Subject: Covered humbucker for the neck position

Hello,

We build low-priced electric guitars and want our own full-size covered humbucker for the neck position. We expect to use 100,000 a year. It is a cheap product and cost matters at every step, but it must look good: players see a bright, closed top.

It hangs in a 2 mm thick ring with an opening of 71.5 x 40.5 mm, on two M3 screws 78 mm apart. Please supply the height-setting hardware. The player must be able to set the top anywhere from level with the ring to 8 mm above it. The body cavity is 94 mm long at the mounting feet. Apart from the height screws and the lead, nothing may reach more than 22 mm below the pickup's top face at any setting. Without its lead it should weigh no more than 160 g.

The six strings are evenly spaced over it, 50 mm between the outer two. Players must be able to trim each string's loudness separately, from above, with a small flat screwdriver and the guitar strung. The setting must stay put.

We want a warm voice, 6.5 to 8.5 kilohm with both coils in series, and the choice of series, parallel or one coil alone. It must cancel mains hum and must not squeal at high gain. All metal that a player can touch must be grounded, under 1 ohm to the lead's shield.

Hands are sweaty, and a player may lean on the top with 100 N, anywhere on it. Fitters pull on the lead, so it must hold 30 N. The product must meet RoHS.

Our factory does presswork, machining, moulding, woodwork, plating, coil winding and soldering, and we buy from the usual casting, fastener, magnet, wire and cable suppliers.

Regards,
Purchasing

---

## What the guitar fixes

The strings ask for six poles at 10 mm pitch. The ring leaves 40.5 mm across for two coils and a cover. The depth limit is 22 mm below the top face.

Two loads matter:

- **Hand on the top, 100 N.** In the middle, each foot takes 50 N. At the very end of a 70 mm cover, the nearer foot takes 100 × (39 + 35)/78 = 95 N.
- **Pull on the lead, 30 N.** This must not reach the solder joints.

Trimming a string needs about 2 mm of pole travel. Touchable metal includes the trimming poles, so they need a ground path too.

## Two coils, one magnet, 22 mm

| Choice | Taken | Alternative, and why it loses |
|---|---|---|
| Coils | side by side, rows 18.5 mm apart | Stacked: two 10 mm bobbins, 0.5 mm cover and 1 mm plate make 21.5 mm. That leaves 0.5 mm for a magnet, and the lower coil hears little of the string |
| Magnet | one flat bar between the rows | Twelve rod magnets: 1.2 million a year, and cast magnet can't be headed or threaded cheaply |
| Pole screw thread | tapped collars in the baseplate | Thread in the bobbin: no ground. Tapped keeper: grounded only by contact through plating and wax |
| Baseplate metal | brass | Steel: it lies under both poles of the magnet and would short the field |
| Cover fixing | two solder beads | Bent tabs: contact is less sure and the cover can work loose |

The bar is 58 x 12.5 x 3 mm and magnetised across its width. One edge touches six fixed slugs. The other touches a keeper bar, through which six pole screws pass. The rows are thus opposite poles. Joined with their finishes linked, the coils add the string's signal and cancel hum. Alnico 2 is chosen for its mild pull on the strings.

Magnet, keeper and an outer spacer are all 3 mm thick, so both bobbins stand level on the plate.

## Enough wire in a 7.6 mm window

Each bobbin has a 7 mm wide, round-ended core and 1.2 mm flanges. A 4 mm build of 0.063 mm wire takes 5,050 turns:

- Copper fill: 5,050 × 0.00312 / (4 × 7.6) = 52%.
- Mean turn: 2 × 50 + π × 11 = 134.6 mm, so 680 m of wire.
- Resistance: 0.0172 × 680 / 0.00312 = 3,750 ohm a coil, 7.5 kilohm in series.

Four cores and a shield in the lead bring out every coil end, which gives all three wirings.

## A pole that must turn but stay put

The screw is M3 with a 5 mm head. Its only cut thread is the plate's 2 mm deep collar, so two threads can't be out of step. In the bobbin the crests are to bite into a smooth 2.9 mm land, 3 mm long, and so hold the setting. But a standard M3 crest may measure only 2.87 mm and would turn freely there: the land's upper limit must come down, or the crests be held above it.

Downward, the head meets its counterbore after 1 mm. Upward, the full thread stays in the collar for 2.5 mm. There is no upper stop, and the screw leaves the collar at 4.8 mm.

## Hanging from two M3 screws

The feet sit 18 mm below the cover's top, measured to the face that the springs press on. Each foot has a tapped collar, because 1 mm sheet is only two pitches of M3.

The loose hardware is two M3 x 25 screws and two springs, 20 mm free and 7 mm shut, at about 0.7 N/mm. With the top level with the ring, each spring is 16 mm long and pushes with 2.8 N, against a pickup weight of 1.5 N in all. Shut, they allow 18 − 2 − 7 = 9 mm of rise.

A leg is 13 mm wide at its narrow end, with 5.2 mm from its middle plane to the screw. A central hand gives 50 × 5.2 / (13 × 1²/6) = 120 MPa in bending. The leg's root, 18 mm wide between its relief slots and 7.5 mm from the screw, sees 125 MPa. With the hand at the cover's very end, the root reaches 95 × 7.5 / (18 × 1²/6) = 238 MPa. Half-hard brass yields at about 360 MPa, so soft strip won't do. Nor will 0.8 mm strip: its root, 7.3 mm from the screw, would reach 95 × 7.3 / (18 × 0.8²/6) = 361 MPa and leave the ends no margin. The baseplate is therefore 1 mm half-hard strip, which costs about 5 g and 0.2 mm of depth, both within the limits. Along the cover's long edges the load also twists the feet. If the screws hold them level, each takes 50 × 19.4 = 970 N·mm, a shear of 3 × 970 / (13 × 1²) = 224 MPa, and the strip yields at about 360 / √3 = 208 MPa. The feet must be made wider or thicker before release, and first samples loaded there and at the ends.

## A lead that can be pulled

The lead enters by a 5 mm corner hole and lies beside the keeper. Three ribs under the screw bobbin, 0.6 mm high, leave 2.4 mm for the 3 mm jacket and squeeze it by a fifth. They sit 16 to 24 mm from the middle, away from the solder bead's heat.

## Pieces and processes at 100,000 a year

| Piece | Material | Process | What it asks of the shape |
|---|---|---|---|
| Cover | C260 brass, chrome finish | drawn, trimmed, pierced, polished, plated | one thickness; rounded edges; a 0.4 mm lip left by trimming |
| Baseplate | C260 brass, half-hard | progressive die | reliefs beside bends; extruded collars |
| Two bobbins | ABS | injection moulded, side slides for the channel | 1° draft; no undercuts to the slides |
| Pole screws | C10C steel, nickel plated | headed, slotted, thread rolled | thread ends short of the head |
| Slugs | C10C steel, nickel plated | cropped, squared in a header | chamfered ends |
| Keeper | DC01 steel, plated | pierced and sheared | webs wide enough to pierce |
| Spacer | maple | sawn from strip | one plain section |

The cover is 0.5 mm sheet and weighs about 24 g. In 0.8 mm sheet it would add about 14 g and bring the pickup to 164 g, over the limit. Brass costs less than nickel silver but conducts better, so its eddy currents take a little more treble. For a warm, cheap neck pickup that is acceptable.

Bought: magnet, winding wire, tape, cable, lead-free tin-copper solder, potting wax, height hardware, and four 2.2 x 9.5 mm thread-forming brass screws that clamp the bobbins.

## Building it upside down

1. Press the slugs into their bobbin, flush with its top. Wind and tape both coils.
2. Feed the lead through the plate and solder its shield down.
3. In a nest, stack upside down: screw coil, keeper, slug coil, magnet and spacer, then the wired plate.
4. Drive the four bobbin screws, which also close the grip on the lead.
5. Turn it upright and drive the pole screws.
6. Splice the leads and test.
7. Clamp the cover down on the bobbins and solder it midway along both long sides.
8. Pot in wax at 65 °C for 20 minutes. The plate's spare holes let the wax in.

## Check against the brief

| Target | Verdict |
|---|---|
| Ring opening 71.5 x 40.5 mm | met: 70.8 x 39.6 mm over the lip |
| Bright, closed top | met: one chrome-finished cover, open only at the six pole screws |
| M3 at 78 mm, with height hardware | met: two screws and two springs come loose in the box |
| Cavity 94 mm | met: 84.2 mm over the feet |
| 22 mm below the top | met: 20 mm, to the foot collars; lowered pole screws stay above that |
| Level to 8 mm above the ring | met: up to 9 mm |
| 160 g | to be weighed: 150 g by calculation, without the wax between the turns and the loose height hardware |
| String span 50 mm | met |
| Trimming each string from above | met: 2.5 mm up on full thread, 1 mm down |
| Setting stays put | open: the land or the crests need closer limits, then a test |
| 6.5 to 8.5 kilohm | met: 7.5 by calculation |
| Series, parallel, one coil | met |
| Warm voice, hum, squeal | to be tested |
| Ground under 1 ohm | to be tested; cover and plate are soldered, pole screws and height screws ground through their threads |
| Sweat | to be tested; cover and pole screws are plated, the baseplate below the ring is bare brass |
| 100 N anywhere | not met yet: 125 MPa in the middle and 238 MPa at the ends stay below the yield of 360 MPa, but along the long edges the twist can make the feet yield; they must be strengthened, then tested |
| Lead holds 30 N | to be tested |
| RoHS | solder is lead-free; other bought materials to be tested |
| Cheap at 100,000 a year | not costed |

Weak spots still open:

- Inductance is roughly estimated at 4 H. First samples must be measured, as a high value dulls the sound.
- The lead's jacket lies on the plate close beside one solder bead. It is unpinched there, but soldering must be quick: a longest iron time has to be set on samples whose jackets are then checked.
- The keeper's webs are 1.7 mm in 3 mm steel, which is tight for piercing. Unless a tool trial proves them, the two bobbin screw holes must be drilled.

design.py (build123d, millimetres) builds the pieces and their assembly, and ends with product, the parts list, where each made piece names the folder of its shop programs. Its other words: bodies: what moves as one, the first standing still; joins: how the copies of a body hold; joints: a tree, each at 0 in the pose drawn; holds_by: the pair that keeps a setting, or hand, or load; stops: copies that meet at the end of a range; cables: drawn only; order: each copy with the way it comes from, and how far; show: about six seconds of the product at work; stands: false if it is held, hung or bolted down; mounted: what a wall, door or bench holds; comes_out: pulls right out; part_of: the larger machine; in_place: wound, tied or threaded where it sits; carries: the load of its use; yearly: how many are made in a year; spec: the ratings, loads, sizes and flows of such a product; tolerances: datums, sizes and fits that matter, by piece.

FILE: design.py
"""Covered humbucker pickup, neck version: two coils of opposite polarity over one Alnico 2 bar."""
from math import cos, pi, radians, sin, sqrt, tan

from build123d import *


# Poles
POLES, PITCH = 6, 10
SPAN = (POLES - 1) * PITCH
POLE_X = [i * PITCH - SPAN / 2 for i in range(POLES)]
ROW_Y = 9.25                                    # screws behind the middle, slugs in front
FIX_X = [-2 * PITCH, 2 * PITCH]                 # bobbin screws, between the outer poles

# Cover
COVER_L, COVER_W, COVER_H = 70, 38.8, 15.7
COVER_T = 0.5
CORNER_R, TOP_R = 3.2, 1.5
LIP, LIP_R = 0.4, 1.5                           # the start of the drawn flange stays after trimming
COVER_HOLE = 5.4

# Pole screw
THREAD, THREAD_PITCH = 3, 0.5                   # M3
HEAD_D, DOME, HEAD_R, SLOT_W = 5, 0.7, 0.2, 1
HEAD_H, SLOT_DEPTH = 3, 1.2
HEAD_PROUD = 0.7
SLOT_ANGLES = [-17, -51, 45, -63, -24, 60]
SHANK_L, NECK_D, NECK_L, TIP = 16, 2.7, 0.8, 0.3

# Magnetic circuit
BAR_T = 3                                       # magnet, keeper and spacer are equally thick
MAGNET_L, MAGNET_W = 58, 12.5
SLUG_D, SLUG_L, SLUG_CHAMFER = 5, 12.5, 0.3     # soft magnetic steel, plated
KEEPER_L, KEEPER_HOLE = 57, 3.3
KEEPER_W = 2 * (2 * ROW_Y - SLUG_D / 2 - MAGNET_W)      # the magnet touches keeper and slugs
MAGNET_Y = -ROW_Y + SLUG_D / 2 + MAGNET_W / 2
SPACER_L, SPACER_W, SPACER_Y = 56, 4.8, -14.4   # wood, as it lies on the plate right over a solder bead

# Bobbins
BOBBIN_L, BOBBIN_W, BOBBIN_H = 67, 18, 10
FLANGE, FLANGE_R, CORE_W, ROOT_R, DRAFT = 1.2, 0.4, 7, 0.3, 1
SLUG_BORE, SLUG_LAND = SLUG_D + 0.05, 2.5       # a straight land guides the slug
SLUG_GRIP = SLUG_D - 0.07                       # crush ribs above the land grip it, where the top flange backs the thin wall
CRUSH_RIBS, CRUSH_W, CRUSH_L = 6, 0.2, 2.5
SCREW_BORE, SCREW_LAND = THREAD - 0.1, 3        # the pole screw's crests bite into this land, whose grip keeps the setting
COUNTERBORE_D, COUNTERBORE_DEPTH = 5.2, 2.8
PILOT_D, CORING_D = 1.55, 2.3                   # at the top; the pilot is 1.8 where its screw bites
CORING_X = [-PITCH, 0, PITCH]
LEAD_HOLE, START = 1, (29.5, 0)                 # the start lead is threaded here before winding; at both ends
NOTCH_W, NOTCH_ANGLE = 1.2, -45                 # the finish lead is laid into this notch in the flange's rim after winding; at both ends
PEG_D, PEG_H, PEG_Y, PEG_PLAY = 1.5, 1.5, 3.5, 0.25     # end stops for magnet and spacer, under the slug bobbin
RIB_L, RIB_W, RIB_H, RIB_Y, RIB_SLOPE = 4.5, 1.5, 0.6, 6, 30    # cord grip under the screw bobbin: it pinches the lead against the plate
RIB_PITCH = 4
RIB_X = [FIX_X[1] + i * RIB_PITCH for i in (-1, 0, 1)]  # by the lead's hole and a bobbin screw, away from the heat of the solder bead

# Coils, both wound the same way, so that with their finishes linked hum cancels and the strings' signals add
TURNS, WIRE_D, COIL_BUILD, TAPE_T = 5050, 0.063, 4, 0.2
WINDOW = BOBBIN_H - 2 * FLANGE
WOUND_R = CORE_W / 2 + COIL_BUILD
WIRE_METRES = TURNS * (2 * SPAN + pi * (CORE_W + COIL_BUILD)) / 1000
COIL_OHMS = 0.0172 * WIRE_METRES / (pi * WIRE_D**2 / 4)         # 3750 each, 7.5 kilohm in series

# Baseplate: the feet have the full-size humbucker mounting face, two M3 holes 78 apart
# It is half-hard C260 strip (H02, yield 360 MPa), listed as plain C260
# Two M3 x 25 height screws and their springs (wire 0.5, 4.8 across, 11 active coils, 20 free, 7 shut) come loose in the box
# and are fitted only in the guitar, where they let the cover rise 9 above a 2 mm ring; left out
PLATE_T, BEND_R = 1, 0.8
MOUNT_SPAN, MOUNT_THREAD, MOUTH_R = 78, 3, 0.3
FOOT_SPAN, FOOT_W, FOOT_R = 84.2, 13, 3.5
HEIGHT = 19                                     # top of the cover to the underside of the feet
COLLAR_H = 1                                    # tapped collars, for the height screws and for the pole screws, which they ground
LEG_W = 18                                      # at the root; it tapers to the foot
PLATE_L, PLATE_W, PLATE_R = 68.6, 37.2, 3
EDGE_L, EDGE_H = 48, 3.5                        # upturned long edges
EDGE_Y = COVER_W / 2 - COVER_T - 0.2            # their outer faces stand clear of the cover's walls
RELIEF_W, RELIEF_PAST = 1.2, 1
POLE_HOLE, FIX_HOLE = 3.4, 2.6
CABLE_HOLE, CABLE_X, CABLE_Y = 5, 29.5, 14.5    # wide, so that the lead slants through without a kink
LEG_BEND_X = PLATE_L / 2 - PLATE_T - BEND_R
EDGE_BEND_Y = EDGE_Y - PLATE_T - BEND_R

# Bobbin screw, thread forming
FIX_D, FIX_L, FIX_HEAD_D, FIX_HEAD_H = 2.2, 9.5, 4.2, 1.8

# Solder beads
BEAD_L, BEAD_R = 8, 2.1
SPOT_D, SPOT_H, SPOT_X, SPOT_Y = 2.8, 1, -21, 15.4      # the shield wire's joint on the plate

# Lead
CABLE_D = 3
CORE_D, TAIL_L, TAIL_FAN = 0.8, 16, 2.5
JACKET_X = -16                                  # the jacket covers the cores until they are past the solder bead
LOOP_X, LOOP_Y = 37.4, 17.3                     # it is wound once round the legs

# Levels
TOP_Z = COLLAR_H + HEIGHT
BOBBIN_Z = TOP_Z - COVER_T - BOBBIN_H
BAR_Z = BOBBIN_Z - BAR_T
PLATE_Z = BAR_Z - PLATE_T
COIL_Z = BOBBIN_Z + FLANGE
LEG_DROP = PLATE_Z - COLLAR_H
HEAD_Z = TOP_Z + HEAD_PROUD - HEAD_H
SCREW_DOWN = HEAD_Z - (BOBBIN_Z + BOBBIN_H - COUNTERBORE_DEPTH)
SCREW_OUT = BAR_Z - (HEAD_Z - SHANK_L)

UP = (Align.CENTER, Align.CENTER, Align.MIN)
DOWN = (Align.CENTER, Align.CENTER, Align.MAX)


def along(xs, y=0):
    return Locations(*[(x, y) for x in xs])


def drawn_form(inset, margin=8):
    """The flanged box under the cover's outer face (inset 0) or inner face (inset COVER_T); top at z = 0."""
    under_r = LIP_R + COVER_T
    trimmed_off = under_r - sqrt(under_r**2 - (LIP_R - LIP)**2)
    flange_z = -COVER_H - trimmed_off + COVER_T - inset
    with BuildPart() as form:
        with BuildSketch(Plane.XY.offset(flange_z)):
            RectangleRounded(COVER_L - 2 * inset, COVER_W - 2 * inset, CORNER_R - inset)
        extrude(amount=-inset - flange_z)
        fillet(form.edges().group_by(Axis.Z)[-1], TOP_R - inset)
        with Locations((0, 0, flange_z)):
            Box(COVER_L + 2 * margin, COVER_W + 2 * margin, margin, align=DOWN)
        flange = form.faces().filter_by(Plane.XY).sort_by(Axis.Z)[1]
        fillet(flange.inner_wires()[0].edges(), LIP_R + inset)
    return form.part


def make_cover():
    with BuildPart() as cover:
        add(drawn_form(0))
        add(drawn_form(COVER_T), mode=Mode.SUBTRACT)
        with BuildSketch():
            RectangleRounded(COVER_L + 2 * LIP, COVER_W + 2 * LIP, CORNER_R + LIP)
        extrude(amount=-2 * COVER_H, mode=Mode.INTERSECT)
        with along(POLE_X, ROW_Y):
            Hole(COVER_HOLE / 2)
    return cover.part


def make_baseplate():
    mid = PLATE_T / 2
    leg_x = PLATE_L / 2 - mid
    with BuildPart() as plate:
        with BuildSketch():
            RectangleRounded(PLATE_L, PLATE_W, PLATE_R)
            with GridLocations(PLATE_L, 0, 2, 1):
                Rectangle(PLATE_L - 2 * LEG_BEND_X, LEG_W, mode=Mode.SUBTRACT)
            with GridLocations(0, PLATE_W, 1, 2):
                Rectangle(EDGE_L, PLATE_W - 2 * EDGE_BEND_Y, mode=Mode.SUBTRACT)
            with GridLocations(PLATE_L, LEG_W + RELIEF_W, 2, 2):
                SlotOverall(PLATE_L - 2 * (LEG_BEND_X - RELIEF_PAST), RELIEF_W, mode=Mode.SUBTRACT)
            with GridLocations(EDGE_L + RELIEF_W, PLATE_W, 2, 2):
                SlotOverall(PLATE_W - 2 * (EDGE_BEND_Y - RELIEF_PAST), RELIEF_W, rotation=90, mode=Mode.SUBTRACT)
            with along(POLE_X, -ROW_Y):
                Circle(POLE_HOLE / 2, mode=Mode.SUBTRACT)
            for y in (-ROW_Y, ROW_Y):
                with along(FIX_X, y):
                    Circle(FIX_HOLE / 2, mode=Mode.SUBTRACT)
            with GridLocations(2 * CABLE_X, 2 * CABLE_Y, 2, 2):
                Circle(CABLE_HOLE / 2, mode=Mode.SUBTRACT)
        extrude(amount=PLATE_T)
        for side in (-1, 1):
            with BuildSketch(Plane.XZ):         # leg and foot
                with BuildLine():
                    FilletPolyline((side * (LEG_BEND_X - 1), mid), (side * leg_x, mid), (side * leg_x, mid - LEG_DROP),
                                   (side * FOOT_SPAN / 2, mid - LEG_DROP), radius=BEND_R + mid)
                trace(line_width=PLATE_T)
            extrude(amount=LEG_W / 2, both=True)
            with BuildSketch(Plane.YZ):         # upturned edge
                with BuildLine():
                    FilletPolyline((side * (EDGE_BEND_Y - 1), mid), (side * (EDGE_Y - mid), mid),
                                   (side * (EDGE_Y - mid), EDGE_H), radius=BEND_R + mid)
                trace(line_width=PLATE_T)
            extrude(amount=EDGE_L / 2, both=True)
        with BuildSketch(Plane.YZ):             # the legs' taper
            Polygon((LEG_W / 2, -BEND_R), (FOOT_W / 2, PLATE_T + BEND_R - LEG_DROP), (FOOT_W / 2, -LEG_DROP), (LEG_W / 2, -LEG_DROP), align=None)
            mirror(about=Plane.YZ)
        extrude(amount=FOOT_SPAN / 2, both=True, mode=Mode.SUBTRACT)
        uprights = plate.edges().filter_by(Axis.Z).group_by(Axis.X)
        fillet(uprights[0] + uprights[-1], FOOT_R)
        for d, places in ((MOUNT_THREAD, [(side * MOUNT_SPAN / 2, 0, -LEG_DROP) for side in (-1, 1)]),
                          (THREAD, [(x, ROW_Y, 0) for x in POLE_X])):
            with Locations(*places):
                Cylinder((d + PLATE_T) / 2, COLLAR_H, align=DOWN)
                Hole(d / 2)
            fillet(plate.edges(Select.LAST).filter_by(GeomType.CIRCLE).group_by(Axis.Z)[-1], MOUTH_R)
    return plate.part


def winding_channel(length, width):
    """The room between a bobbin's flanges; it opens to both sides, the way that the mould's slides leave."""
    gain = width / 2 * tan(radians(DRAFT))
    low, high = FLANGE, BOBBIN_H - FLANGE
    with BuildPart() as channel:
        with BuildSketch(Plane.YZ):
            Polygon((0, low), (width / 2, low - gain), (width / 2, high + gain),
                    (0, high), (-width / 2, high + gain), (-width / 2, low - gain), align=None)
        extrude(amount=length / 2, both=True)
        with BuildSketch():
            SlotCenterToCenter(SPAN, CORE_W)
        extrude(amount=BOBBIN_H, mode=Mode.SUBTRACT)
        fillet([edge for edge in channel.edges(Select.NEW) if abs(edge.center().Y) > 1], ROOT_R)
    return channel.part


def cored_hole(d, height):
    """A hole that is d wide at its top and opens downward with the mould's draft."""
    return Solid.make_cone(d / 2 + height * tan(radians(DRAFT)), d / 2, height)


def by_notch(r):
    """The place in a bobbin's plan that lies r from the centre of the winding's end, toward the notch."""
    return SPAN / 2 + r * cos(radians(NOTCH_ANGLE)), r * sin(radians(NOTCH_ANGLE))


def bobbin():
    with BuildPart() as body:
        with BuildSketch():
            SlotOverall(BOBBIN_L, BOBBIN_W)
        extrude(amount=BOBBIN_H)
        fillet(body.edges().group_by(Axis.Z)[-1], FLANGE_R)
        add(winding_channel(BOBBIN_L + 2, BOBBIN_W + 2), mode=Mode.SUBTRACT)
        for xs, d in ((FIX_X, PILOT_D), (CORING_X, CORING_D)):
            with along(xs):
                add(cored_hole(d, BOBBIN_H), mode=Mode.SUBTRACT)
        with BuildSketch():
            with PolarLocations(0, 2):
                with Locations(START):
                    Circle(LEAD_HOLE / 2)
                with Locations(by_notch(WOUND_R + TAPE_T + NOTCH_W)):
                    SlotOverall(2 * NOTCH_W, NOTCH_W, rotation=NOTCH_ANGLE)
        extrude(amount=BOBBIN_H / 2, mode=Mode.SUBTRACT)
    return body.part


def make_slug_bobbin():
    lead_in = cored_hole(SLUG_BORE, BOBBIN_H - CRUSH_L - SLUG_LAND)
    mouth = cored_hole(SLUG_BORE, CRUSH_L).mirror(Plane.XY.offset(BOBBIN_H / 2))
    with BuildPart() as body:
        add(bobbin())
        with along(POLE_X):
            Hole(SLUG_BORE / 2)
            add([lead_in, mouth], mode=Mode.SUBTRACT)
        with BuildSketch(Plane.XY.offset(BOBBIN_H - CRUSH_L)):
            with along(POLE_X):
                with PolarLocations(SLUG_BORE / 2, CRUSH_RIBS):
                    Rectangle(2 * CRUSH_W, CRUSH_W)
                Circle(SLUG_GRIP / 2, mode=Mode.SUBTRACT)
        extrude(amount=CRUSH_L)
        with BuildSketch():
            with GridLocations(MAGNET_L + 2 * PEG_PLAY + PEG_D, 2 * PEG_Y, 2, 2):
                Circle(PEG_D / 2)
        extrude(amount=-PEG_H, taper=DRAFT)
    return body.part


def make_screw_bobbin():
    with BuildPart() as body:
        add(bobbin())
        with Locations((0, 0, BOBBIN_H)), along(POLE_X):
            Hole(COUNTERBORE_D / 2, COUNTERBORE_DEPTH)
        with along(POLE_X):
            Hole(SCREW_BORE / 2)
            add(cored_hole(SCREW_BORE, BOBBIN_H - COUNTERBORE_DEPTH - SCREW_LAND), mode=Mode.SUBTRACT)
        with BuildSketch():
            with along(RIB_X, RIB_Y):
                Rectangle(RIB_W, RIB_L)
        extrude(amount=-RIB_H, taper=RIB_SLOPE)
    return body.part


def wrap(inner_w, build):
    with BuildPart() as layer:
        with BuildSketch():
            SlotCenterToCenter(SPAN, inner_w + 2 * build)
            SlotCenterToCenter(SPAN, inner_w, mode=Mode.SUBTRACT)
        extrude(amount=WINDOW)
    return layer.part


def make_coil():
    with BuildPart() as coil:
        add(wrap(CORE_W, COIL_BUILD))
        fillet([edge for face in coil.faces().filter_by(Plane.XY) for edge in face.inner_wires()[0].edges()], ROOT_R)
    return coil.part


def make_coil_tape():
    return wrap(2 * WOUND_R, TAPE_T)


def make_pole_screw():
    with BuildPart() as screw:
        with BuildSketch(Plane.XZ) as half:
            with BuildLine():
                Polyline((0, HEAD_H), (0, -SHANK_L), (THREAD / 2 - TIP, -SHANK_L), (THREAD / 2, TIP - SHANK_L),
                         (THREAD / 2, -NECK_L), (NECK_D / 2, -NECK_L / 2), (NECK_D / 2, 0), (HEAD_D / 2, 0), (HEAD_D / 2, HEAD_H - DOME))
                TangentArc((0, HEAD_H), (HEAD_D / 2, HEAD_H - DOME), tangent=(1, 0))
            make_face()
            fillet(half.vertices().group_by(Axis.X)[-1], HEAD_R)
        revolve(axis=Axis.Z)
        with Locations((0, 0, HEAD_H - SLOT_DEPTH)):
            Box(2 * HEAD_D, SLOT_W, HEAD_H, align=UP, mode=Mode.SUBTRACT)
    return screw.part


def make_slug():
    with BuildPart() as slug:
        Cylinder(SLUG_D / 2, SLUG_L, align=UP)
        chamfer(slug.edges().filter_by(GeomType.CIRCLE), SLUG_CHAMFER)
    return slug.part


def make_keeper_bar():
    with BuildPart() as keeper:
        with BuildSketch():
            Rectangle(KEEPER_L, KEEPER_W)
            with along(POLE_X + FIX_X):
                Circle(KEEPER_HOLE / 2, mode=Mode.SUBTRACT)
        extrude(amount=BAR_T)
    return keeper.part


def make_magnet():
    with BuildPart() as magnet:
        Box(MAGNET_L, MAGNET_W, BAR_T, align=UP)
    return magnet.part


def make_spacer():
    with BuildPart() as spacer:
        Box(SPACER_L, SPACER_W, BAR_T, align=UP)
    return spacer.part


def make_bobbin_screw():
    with BuildPart() as screw:
        Cylinder(FIX_HEAD_D / 2, FIX_HEAD_H, align=UP)
        fillet(screw.edges().sort_by(Axis.Z)[-1], FIX_HEAD_H / 2)
        Cylinder(FIX_D / 2, FIX_L, align=DOWN)
        chamfer(screw.edges().sort_by(Axis.Z)[0], 0.4 * FIX_D)
    return screw.part


def make_shield_joint():
    with BuildPart() as spot:
        Cylinder(SPOT_D / 2, SPOT_H, align=UP)
        fillet(spot.edges().sort_by(Axis.Z)[-1], 0.9 * SPOT_H)
    return spot.part


def make_solder_bead():
    """It fills the groove between the plate's long edge and the cover's wall; drawn in the plate's coordinates."""
    with BuildPart() as bead:
        with Locations((0, EDGE_BEND_Y + 0.4, PLATE_T)):
            Cylinder(BEAD_R, BEAD_L, rotation=(0, 90, 0))
        fillet(bead.edges().filter_by(GeomType.CIRCLE), BEAD_R - 0.4)
        add(drawn_form(COVER_T).moved(Location((0, 0, TOP_Z - PLATE_Z))), mode=Mode.INTERSECT)
        split(bisect_by=Plane.XY.offset(PLATE_T + BEND_R / 2), keep=Keep.BOTTOM)
        with BuildSketch(Plane.YZ):
            RectangleRounded(2 * EDGE_Y, 2 * EDGE_H, PLATE_T + BEND_R, align=(Align.CENTER, Align.MIN))
        extrude(amount=BEAD_L, both=True, mode=Mode.SUBTRACT)
    return bead.part


def make_wax():
    """The potting beds cover, bobbins, magnet and leads, so that nothing rings"""
    # It also wicks between the turns and under the cover's top; only the open room over the plate is drawn filled
    with BuildPart() as wax:
        with Locations((0, 0, TOP_Z)):
            add(drawn_form(COVER_T))
        split(bisect_by=Plane.XY.offset(BAR_Z))
        with BuildSketch(Plane.XY.offset(BOBBIN_Z)):    # the taped windings
            with GridLocations(0, 2 * ROW_Y, 1, 2):
                SlotCenterToCenter(SPAN, 2 * (WOUND_R + TAPE_T))
        extrude(amount=BOBBIN_H, mode=Mode.SUBTRACT)
        add([Pos(0, 0, PLATE_Z) * make_baseplate(), Pos(SPOT_X, SPOT_Y, BAR_Z) * make_shield_joint(),
             Pos(0, ROW_Y, BOBBIN_Z) * make_screw_bobbin(), Pos(0, -ROW_Y, BOBBIN_Z) * make_slug_bobbin(),
             Pos(0, ROW_Y, BAR_Z) * make_keeper_bar(), Pos(0, MAGNET_Y, BAR_Z) * make_magnet(), Pos(0, SPACER_Y, BAR_Z) * make_spacer()], mode=Mode.SUBTRACT)
        with Locations((0, 0, PLATE_Z)), PolarLocations(0, 2):
            add(make_solder_bead(), mode=Mode.SUBTRACT)
        with BuildSketch(Plane.XY.offset(BAR_Z)):       # the row of slugs and bobbin screws, from the spacer to the magnet
            with Locations((0, -ROW_Y)):
                Rectangle(MAGNET_L, SLUG_D + 1)
        extrude(amount=BAR_T, mode=Mode.SUBTRACT)
    return wax.solids().sort_by(SortBy.VOLUME)[-1]


if __name__ == "__main__":
    pole_screw, slug, coil, tape = make_pole_screw(), make_slug(), make_coil(), make_coil_tape()
    bobbin_screw, bead = make_bobbin_screw(), make_solder_bead()
    assembly = Compound(children=[
        Location((0, 0, PLATE_Z)) * make_baseplate(),  # Baseplate-1
        Location((0, 0, TOP_Z)) * make_cover(),  # Cover-1
        Location((0, ROW_Y, BOBBIN_Z)) * make_screw_bobbin(),  # Screw bobbin-1
        Location((0, -ROW_Y, BOBBIN_Z)) * make_slug_bobbin(),  # Slug bobbin-1
        *[Location((0, y, COIL_Z)) * coil for y in (ROW_Y, -ROW_Y)],  # Coil
        *[Location((0, y, COIL_Z)) * tape for y in (ROW_Y, -ROW_Y)],  # Coil tape
        *[Location((x, ROW_Y, HEAD_Z), (0, 0, a)) * pole_screw for x, a in zip(POLE_X, SLOT_ANGLES)],  # Pole screw
        *[Location((x, -ROW_Y, BOBBIN_Z + BOBBIN_H - SLUG_L)) * slug for x in POLE_X],  # Slug
        Location((0, ROW_Y, BAR_Z)) * make_keeper_bar(),  # Keeper bar-1
        Location((0, MAGNET_Y, BAR_Z)) * make_magnet(),  # Magnet-1
        Location((0, SPACER_Y, BAR_Z)) * make_spacer(),  # Spacer-1
        *[Location((x, y, PLATE_Z), (180, 0, 0)) * bobbin_screw for y in (ROW_Y, -ROW_Y) for x in FIX_X],  # Bobbin screw
        *[Location((0, 0, PLATE_Z), (0, 0, a)) * bead for a in (0, 180)],  # Solder bead
        Location((SPOT_X, SPOT_Y, BAR_Z)) * make_shield_joint(),  # Shield joint-1
        Location((0, 0, 0)) * make_wax(),  # Wax-1
    ])

NUMBERS = range(1, POLES + 1)
SCREWS, SLUGS = [f"Pole screw-{n}" for n in NUMBERS], [f"Slug-{n}" for n in NUMBERS]
BEADS = ["Solder bead-1", "Solder bead-2"]
DEGREES_PER_MM = 360 / THREAD_PITCH
FROM_ABOVE, FROM_BELOW = {"from": [0, 0, 1], "travel": 25}, {"from": [0, 0, -1], "travel": 15}

# The lead lies beside the keeper under the cord grip and slants down through a corner hole;
# for packing it runs once round the legs over the feet, and is tucked in under the plate
INSIDE, ON_FOOT, LOW = BAR_Z + CABLE_D / 2, COLLAR_H + PLATE_T + CABLE_D / 2, CABLE_D / 2 + 0.2
FREE_END = [-14, 0, LOW]
UPWARD, LEFT, RIGHT, FORWARD, BACKWARD = [0, 0, 1], [-1, 0, 0], [1, 0, 0], [0, -1, 0], [0, 1, 0]

LEAD = [([JACKET_X, CABLE_Y, INSIDE], RIGHT), ([CABLE_X - 3.5, CABLE_Y, INSIDE], RIGHT), ([CABLE_X, CABLE_Y, PLATE_Z + PLATE_T / 2], [0.6, -0.1, -1]),
        ([34.2, 9.2, 2.7], [1, -1, 0]), ([LOOP_X + 0.6, 0, ON_FOOT], FORWARD), ([34.2, -9.2, 2.7], [-1, -0.9, -0.2]),
        ([24, -14.3, LOW], [-1, -0.25, 0]), ([0, -LOOP_Y, LOW], LEFT), ([-24, -14.3, LOW], [-1, 0.25, 0]),
        ([-34, -9, 2.7], [-1, 0.9, 0.2]), ([-LOOP_X, 0, ON_FOOT], BACKWARD), ([-34, 9, 2.7], [1, 0.9, -0.2]),
        ([-24, 14.5, LOW], [1, 0.25, 0]), ([3, LOOP_Y - 1, LOW], RIGHT), ([PITCH, ROW_Y, LOW], FORWARD), ([16, 3.5, LOW], RIGHT),
        ([23, 3.5, LOW], RIGHT), ([29.5, -3, LOW], FORWARD), ([23, -9.5, LOW], LEFT), ([-22, -9.5, LOW], LEFT),
        ([-27, -4.5, LOW], BACKWARD), ([-22, 0, LOW], RIGHT), (FREE_END, RIGHT)]


def to_coil(row_y, hole, end, lane, rise, past_magnet=None):
    """From the jacket's end along the keeper, across the plate's left end, then up through the flange to the winding."""
    x, y, z = -hole[0], row_y - hole[1], INSIDE + rise
    across = [([-MAGNET_L / 2 - past_magnet, run_y, z], FORWARD) for run_y in (CABLE_Y - 2.5, y + 2)] if past_magnet else []
    return [([-KEEPER_L / 2, CABLE_Y + lane, z], LEFT), *across,
            ([x, y, BOBBIN_Z], UPWARD), ([x, y, COIL_Z], UPWARD), ([-end[0], row_y - end[1], COIL_Z + WINDOW / 2], UPWARD)]


# A start lead lies against the core and is wound over; a finish lead is taped to the outside of the last turns
FIRST_TURN, LAST_TURN = ((SPAN + CORE_W + CORE_D) / 2, 0), by_notch(WOUND_R + CORE_D / 2)
NOTCH = by_notch(WOUND_R + TAPE_T + NOTCH_W / 2)

# The conductors: finish, place in the jacket, and run inside the pickup. Red is hot, white and black are linked at the guitar,
# green and the bare shield wire are ground. Each core is spliced to a coil's lead wire and drawn as one with it
CONDUCTORS = [
    ("red plastic", (-0.6, -0.7, 0.4), to_coil(ROW_Y, START, FIRST_TURN, -1, 0.4, 1)),
    ("white plastic", (0.4, 0.5, 0.5), to_coil(ROW_Y, NOTCH, LAST_TURN, 0.6, 0.4)),
    ("green plastic", (0, -0.8, -0.4), to_coil(-ROW_Y, START, FIRST_TURN, 0, -0.5, 3.5)),
    ("black plastic", (0.8, 0, -0.1), to_coil(-ROW_Y, NOTCH, LAST_TURN, -1, -0.5, 2.5)),
    ("tin", (-0.6, 0.7, -0.4), [([SPOT_X, SPOT_Y, BAR_Z + SPOT_H / 2], LEFT)]),
]


def cable(d, finish, points):
    return {"d": d, "finish": finish, "through": [["frame", at, way] for at, way in points]}


def conductor(number, finish, place, inside):
    """From its stripped tail back through the jacket and on into the pickup."""
    tail = [FREE_END[0] + TAIL_L, FREE_END[1] + (number - 2) * TAIL_FAN, CORE_D / 2]
    in_jacket = [([a + b for a, b in zip(at, place)], [-v for v in way]) for at, way in reversed(LEAD)]
    return cable(CORE_D, finish, [(tail, LEFT), *in_jacket, *inside])


product = {
    "name": "Covered humbucker guitar pickup",
    "yearly": 100000,
    "pieces": {
        "Cover": {"folder": "cover", "material": "brass C260", "finish": "chrome"},
        "Baseplate": {"folder": "baseplate", "material": "brass C260", "finish": "brass",
                      "threads": [{"male": False, "d": THREAD, "pitch": THREAD_PITCH, "from": [x, ROW_Y, PLATE_T], "to": [x, ROW_Y, -COLLAR_H]}
                                  for x in POLE_X]},
        "Screw bobbin": {"folder": "screw_bobbin", "material": "ABS", "finish": "black plastic"},
        "Slug bobbin": {"folder": "slug_bobbin", "material": "ABS", "finish": "black plastic"},
        "Pole screw": {"folder": "pole_screw", "material": "cold-heading steel C10C", "finish": "nickel",
                       "threads": [{"male": True, "d": THREAD, "pitch": THREAD_PITCH, "from": [0, 0, -NECK_L], "to": [0, 0, -SHANK_L]}]},
        "Slug": {"folder": "slug", "material": "cold-heading steel C10C", "finish": "nickel"},
        "Keeper bar": {"folder": "keeper_bar", "material": "steel DC01", "finish": "zinc steel"},
        "Spacer": {"folder": "spacer", "material": "maple", "finish": "maple"},
        "Magnet": {"bought": "Alnico 2 bar magnet 58 x 12.5 x 3, ground, magnetised across its width",
                   "material": "alnico", "finish": "dark grey steel", "grams": 15.5},
        # Only the wire is bought: the maker winds it on the bobbin; drawn as a solid
        "Coil": {"bought": f"enamelled copper wire {WIRE_D} mm (42 AWG), wound to {TURNS} turns, {COIL_OHMS:.0f} ohm",
                 "material": "copper", "finish": "copper", "grams": 19},
        "Coil tape": {"bought": f"adhesive acetate cloth tape, slit to {WINDOW:.1f} mm", "material": "fabric", "finish": "black fabric", "grams": 0.3},
        "Bobbin screw": {"bought": "TAPPING 2.2x9.5", "material": "brass", "finish": "brass"},
        "Solder bead": {"bought": "flux-cored solder wire Sn99Cu1", "material": "tin", "finish": "tin", "grams": 0.15},
        "Shield joint": {"bought": "flux-cored solder wire Sn99Cu1, fine", "material": "tin", "finish": "tin", "grams": 0.05},
        "Wax": {"bought": "potting wax, 80% paraffin and 20% beeswax", "material": "wax", "finish": "ivory plastic", "grams": 8},
    },
    "bodies": {"frame": ["Baseplate-1"], **{f"pole {n}": [screw] for n, screw in zip(NUMBERS, SCREWS)}},
    "joins": [
        # Soft solder, put on with an iron midway along each long side, holds and grounds the cover
        *[[bead, metal, "solder"] for bead in BEADS for metal in ("Cover-1", "Baseplate-1")],
        ["Shield joint-1", "Baseplate-1", "solder"],
        ["Coil-1", "Screw bobbin-1", "linked"], ["Coil-2", "Slug bobbin-1", "linked"],
        ["Coil tape-1", "Coil-1", "glue"], ["Coil tape-2", "Coil-2", "glue"],
        *[[slug, "Slug bobbin-1", "press"] for slug in SLUGS],
        ["Magnet-1", "Keeper bar-1", "magnet"],
    ],
    "joints": [{"name": f"trim {n}", "type": "screw", "on": "frame", "moves": f"pole {n}", "at": [x, ROW_Y, HEAD_Z],
                "axis": [0, 0, 1], "pitch": THREAD_PITCH, "range": [-SCREW_DOWN * DEGREES_PER_MM, SCREW_OUT * DEGREES_PER_MM],
                "comes_out": True, "holds_by": [screw, "Screw bobbin-1"]} for n, x, screw in zip(NUMBERS, POLE_X, SCREWS)],
    "stops": [{"joint": f"trim {n}", "at": -SCREW_DOWN * DEGREES_PER_MM, "between": [screw, "Screw bobbin-1"]}
              for n, screw in zip(NUMBERS, SCREWS)],
    "cables": [cable(CABLE_D, "black plastic", LEAD), *[conductor(n, *wire) for n, wire in enumerate(CONDUCTORS)]],
    "order": [
        {"group": "screw coil", "steps": [
            {"put": ["Screw bobbin-1"]}, {"put": ["Coil-1"], "in_place": "wound"}, {"put": ["Coil tape-1"], "in_place": "wound"}]},
        {"group": "slug coil", "steps": [
            {"put": ["Slug bobbin-1"]}, {"put": SLUGS, **FROM_BELOW},       # pushed flush against a flat anvil, before winding
            {"put": ["Coil-2"], "in_place": "wound"}, {"put": ["Coil tape-2"], "in_place": "wound"}]},
        {"group": "wired plate", "steps": [     # the lead is fed through its hole, laid along the edge, and its shield wire soldered down
            {"put": ["Baseplate-1"]}, {"put": ["Shield joint-1"], "in_place": "poured"}]},
        # The core is stacked upside down in a nest, so that each piece lies on the last. The nest holds both bobbins,
        # and its two stepped pins line up the outer pole holes of screw bobbin, keeper and plate
        {"put": ["@screw coil"]},
        {"put": ["Keeper bar-1"], **FROM_BELOW},
        {"put": ["@slug coil"], **FROM_BELOW},
        {"put": ["Magnet-1", "Spacer-1"], **FROM_BELOW},        # between the pegs; the magnet draws slugs and keeper against its edges
        {"put": ["@wired plate"], **FROM_BELOW},
        {"put": [f"Bobbin screw-{n}" for n in range(1, 5)], **FROM_BELOW},      # they also close the cord grip
        {"put": SCREWS, **FROM_ABOVE},                  # out of the nest and upright
        {"put": ["Cover-1"], **FROM_ABOVE},             # after the leads are spliced; clamped down until the solder sets
        {"put": BEADS, "in_place": "poured"},           # melted in with an iron
        {"put": ["Wax-1"], "in_place": "poured"},       # 20 minutes in a bath at 65 C, through the plate's spare holes; cooled face down and wiped
    ],
    "show": [{"move": {f"trim {n}": mm * DEGREES_PER_MM for n, mm in zip(NUMBERS, (0.5, 1, 1.5, 1.5, 1, 0.5))}, "seconds": 2},
             {"move": {"trim 3": 3 * DEGREES_PER_MM}, "seconds": 2},
             {"move": {f"trim {n}": 0 for n in NUMBERS}, "seconds": 2.5}],
    "carries": [{"on": ["Cover-1"], "newtons": 100}],   # the player's hand leans on it
    "spec": {"size": [FOOT_SPAN, COVER_W + 2 * LIP, TOP_Z + HEAD_PROUD], "grams": 150,
             "mates": [["Baseplate-1", "M3"], ["Baseplate-1", f"holes {MOUNT_SPAN}"]]},
    # The pole bores' pins are lapped to the low side, so that every screw and every slug is gripped
    "tolerances": {"Screw bobbin": {"features": [{"at": [x, SCREW_BORE / 2, BOBBIN_H - COUNTERBORE_DEPTH - SCREW_LAND / 2], "size": [-0.08, 0]}
                                                 for x in POLE_X]},
                   "Slug bobbin": {"features": [{"at": [x, 0, BOBBIN_H - CRUSH_L / 2], "d": SLUG_GRIP, "size": [-0.08, 0]} for x in POLE_X]}},
    # In the guitar it hangs by the two threads in the baseplate's feet, with the lead unwound
    "stands": False, "mounted": ["Baseplate-1"], "part_of": "electric guitar",
}
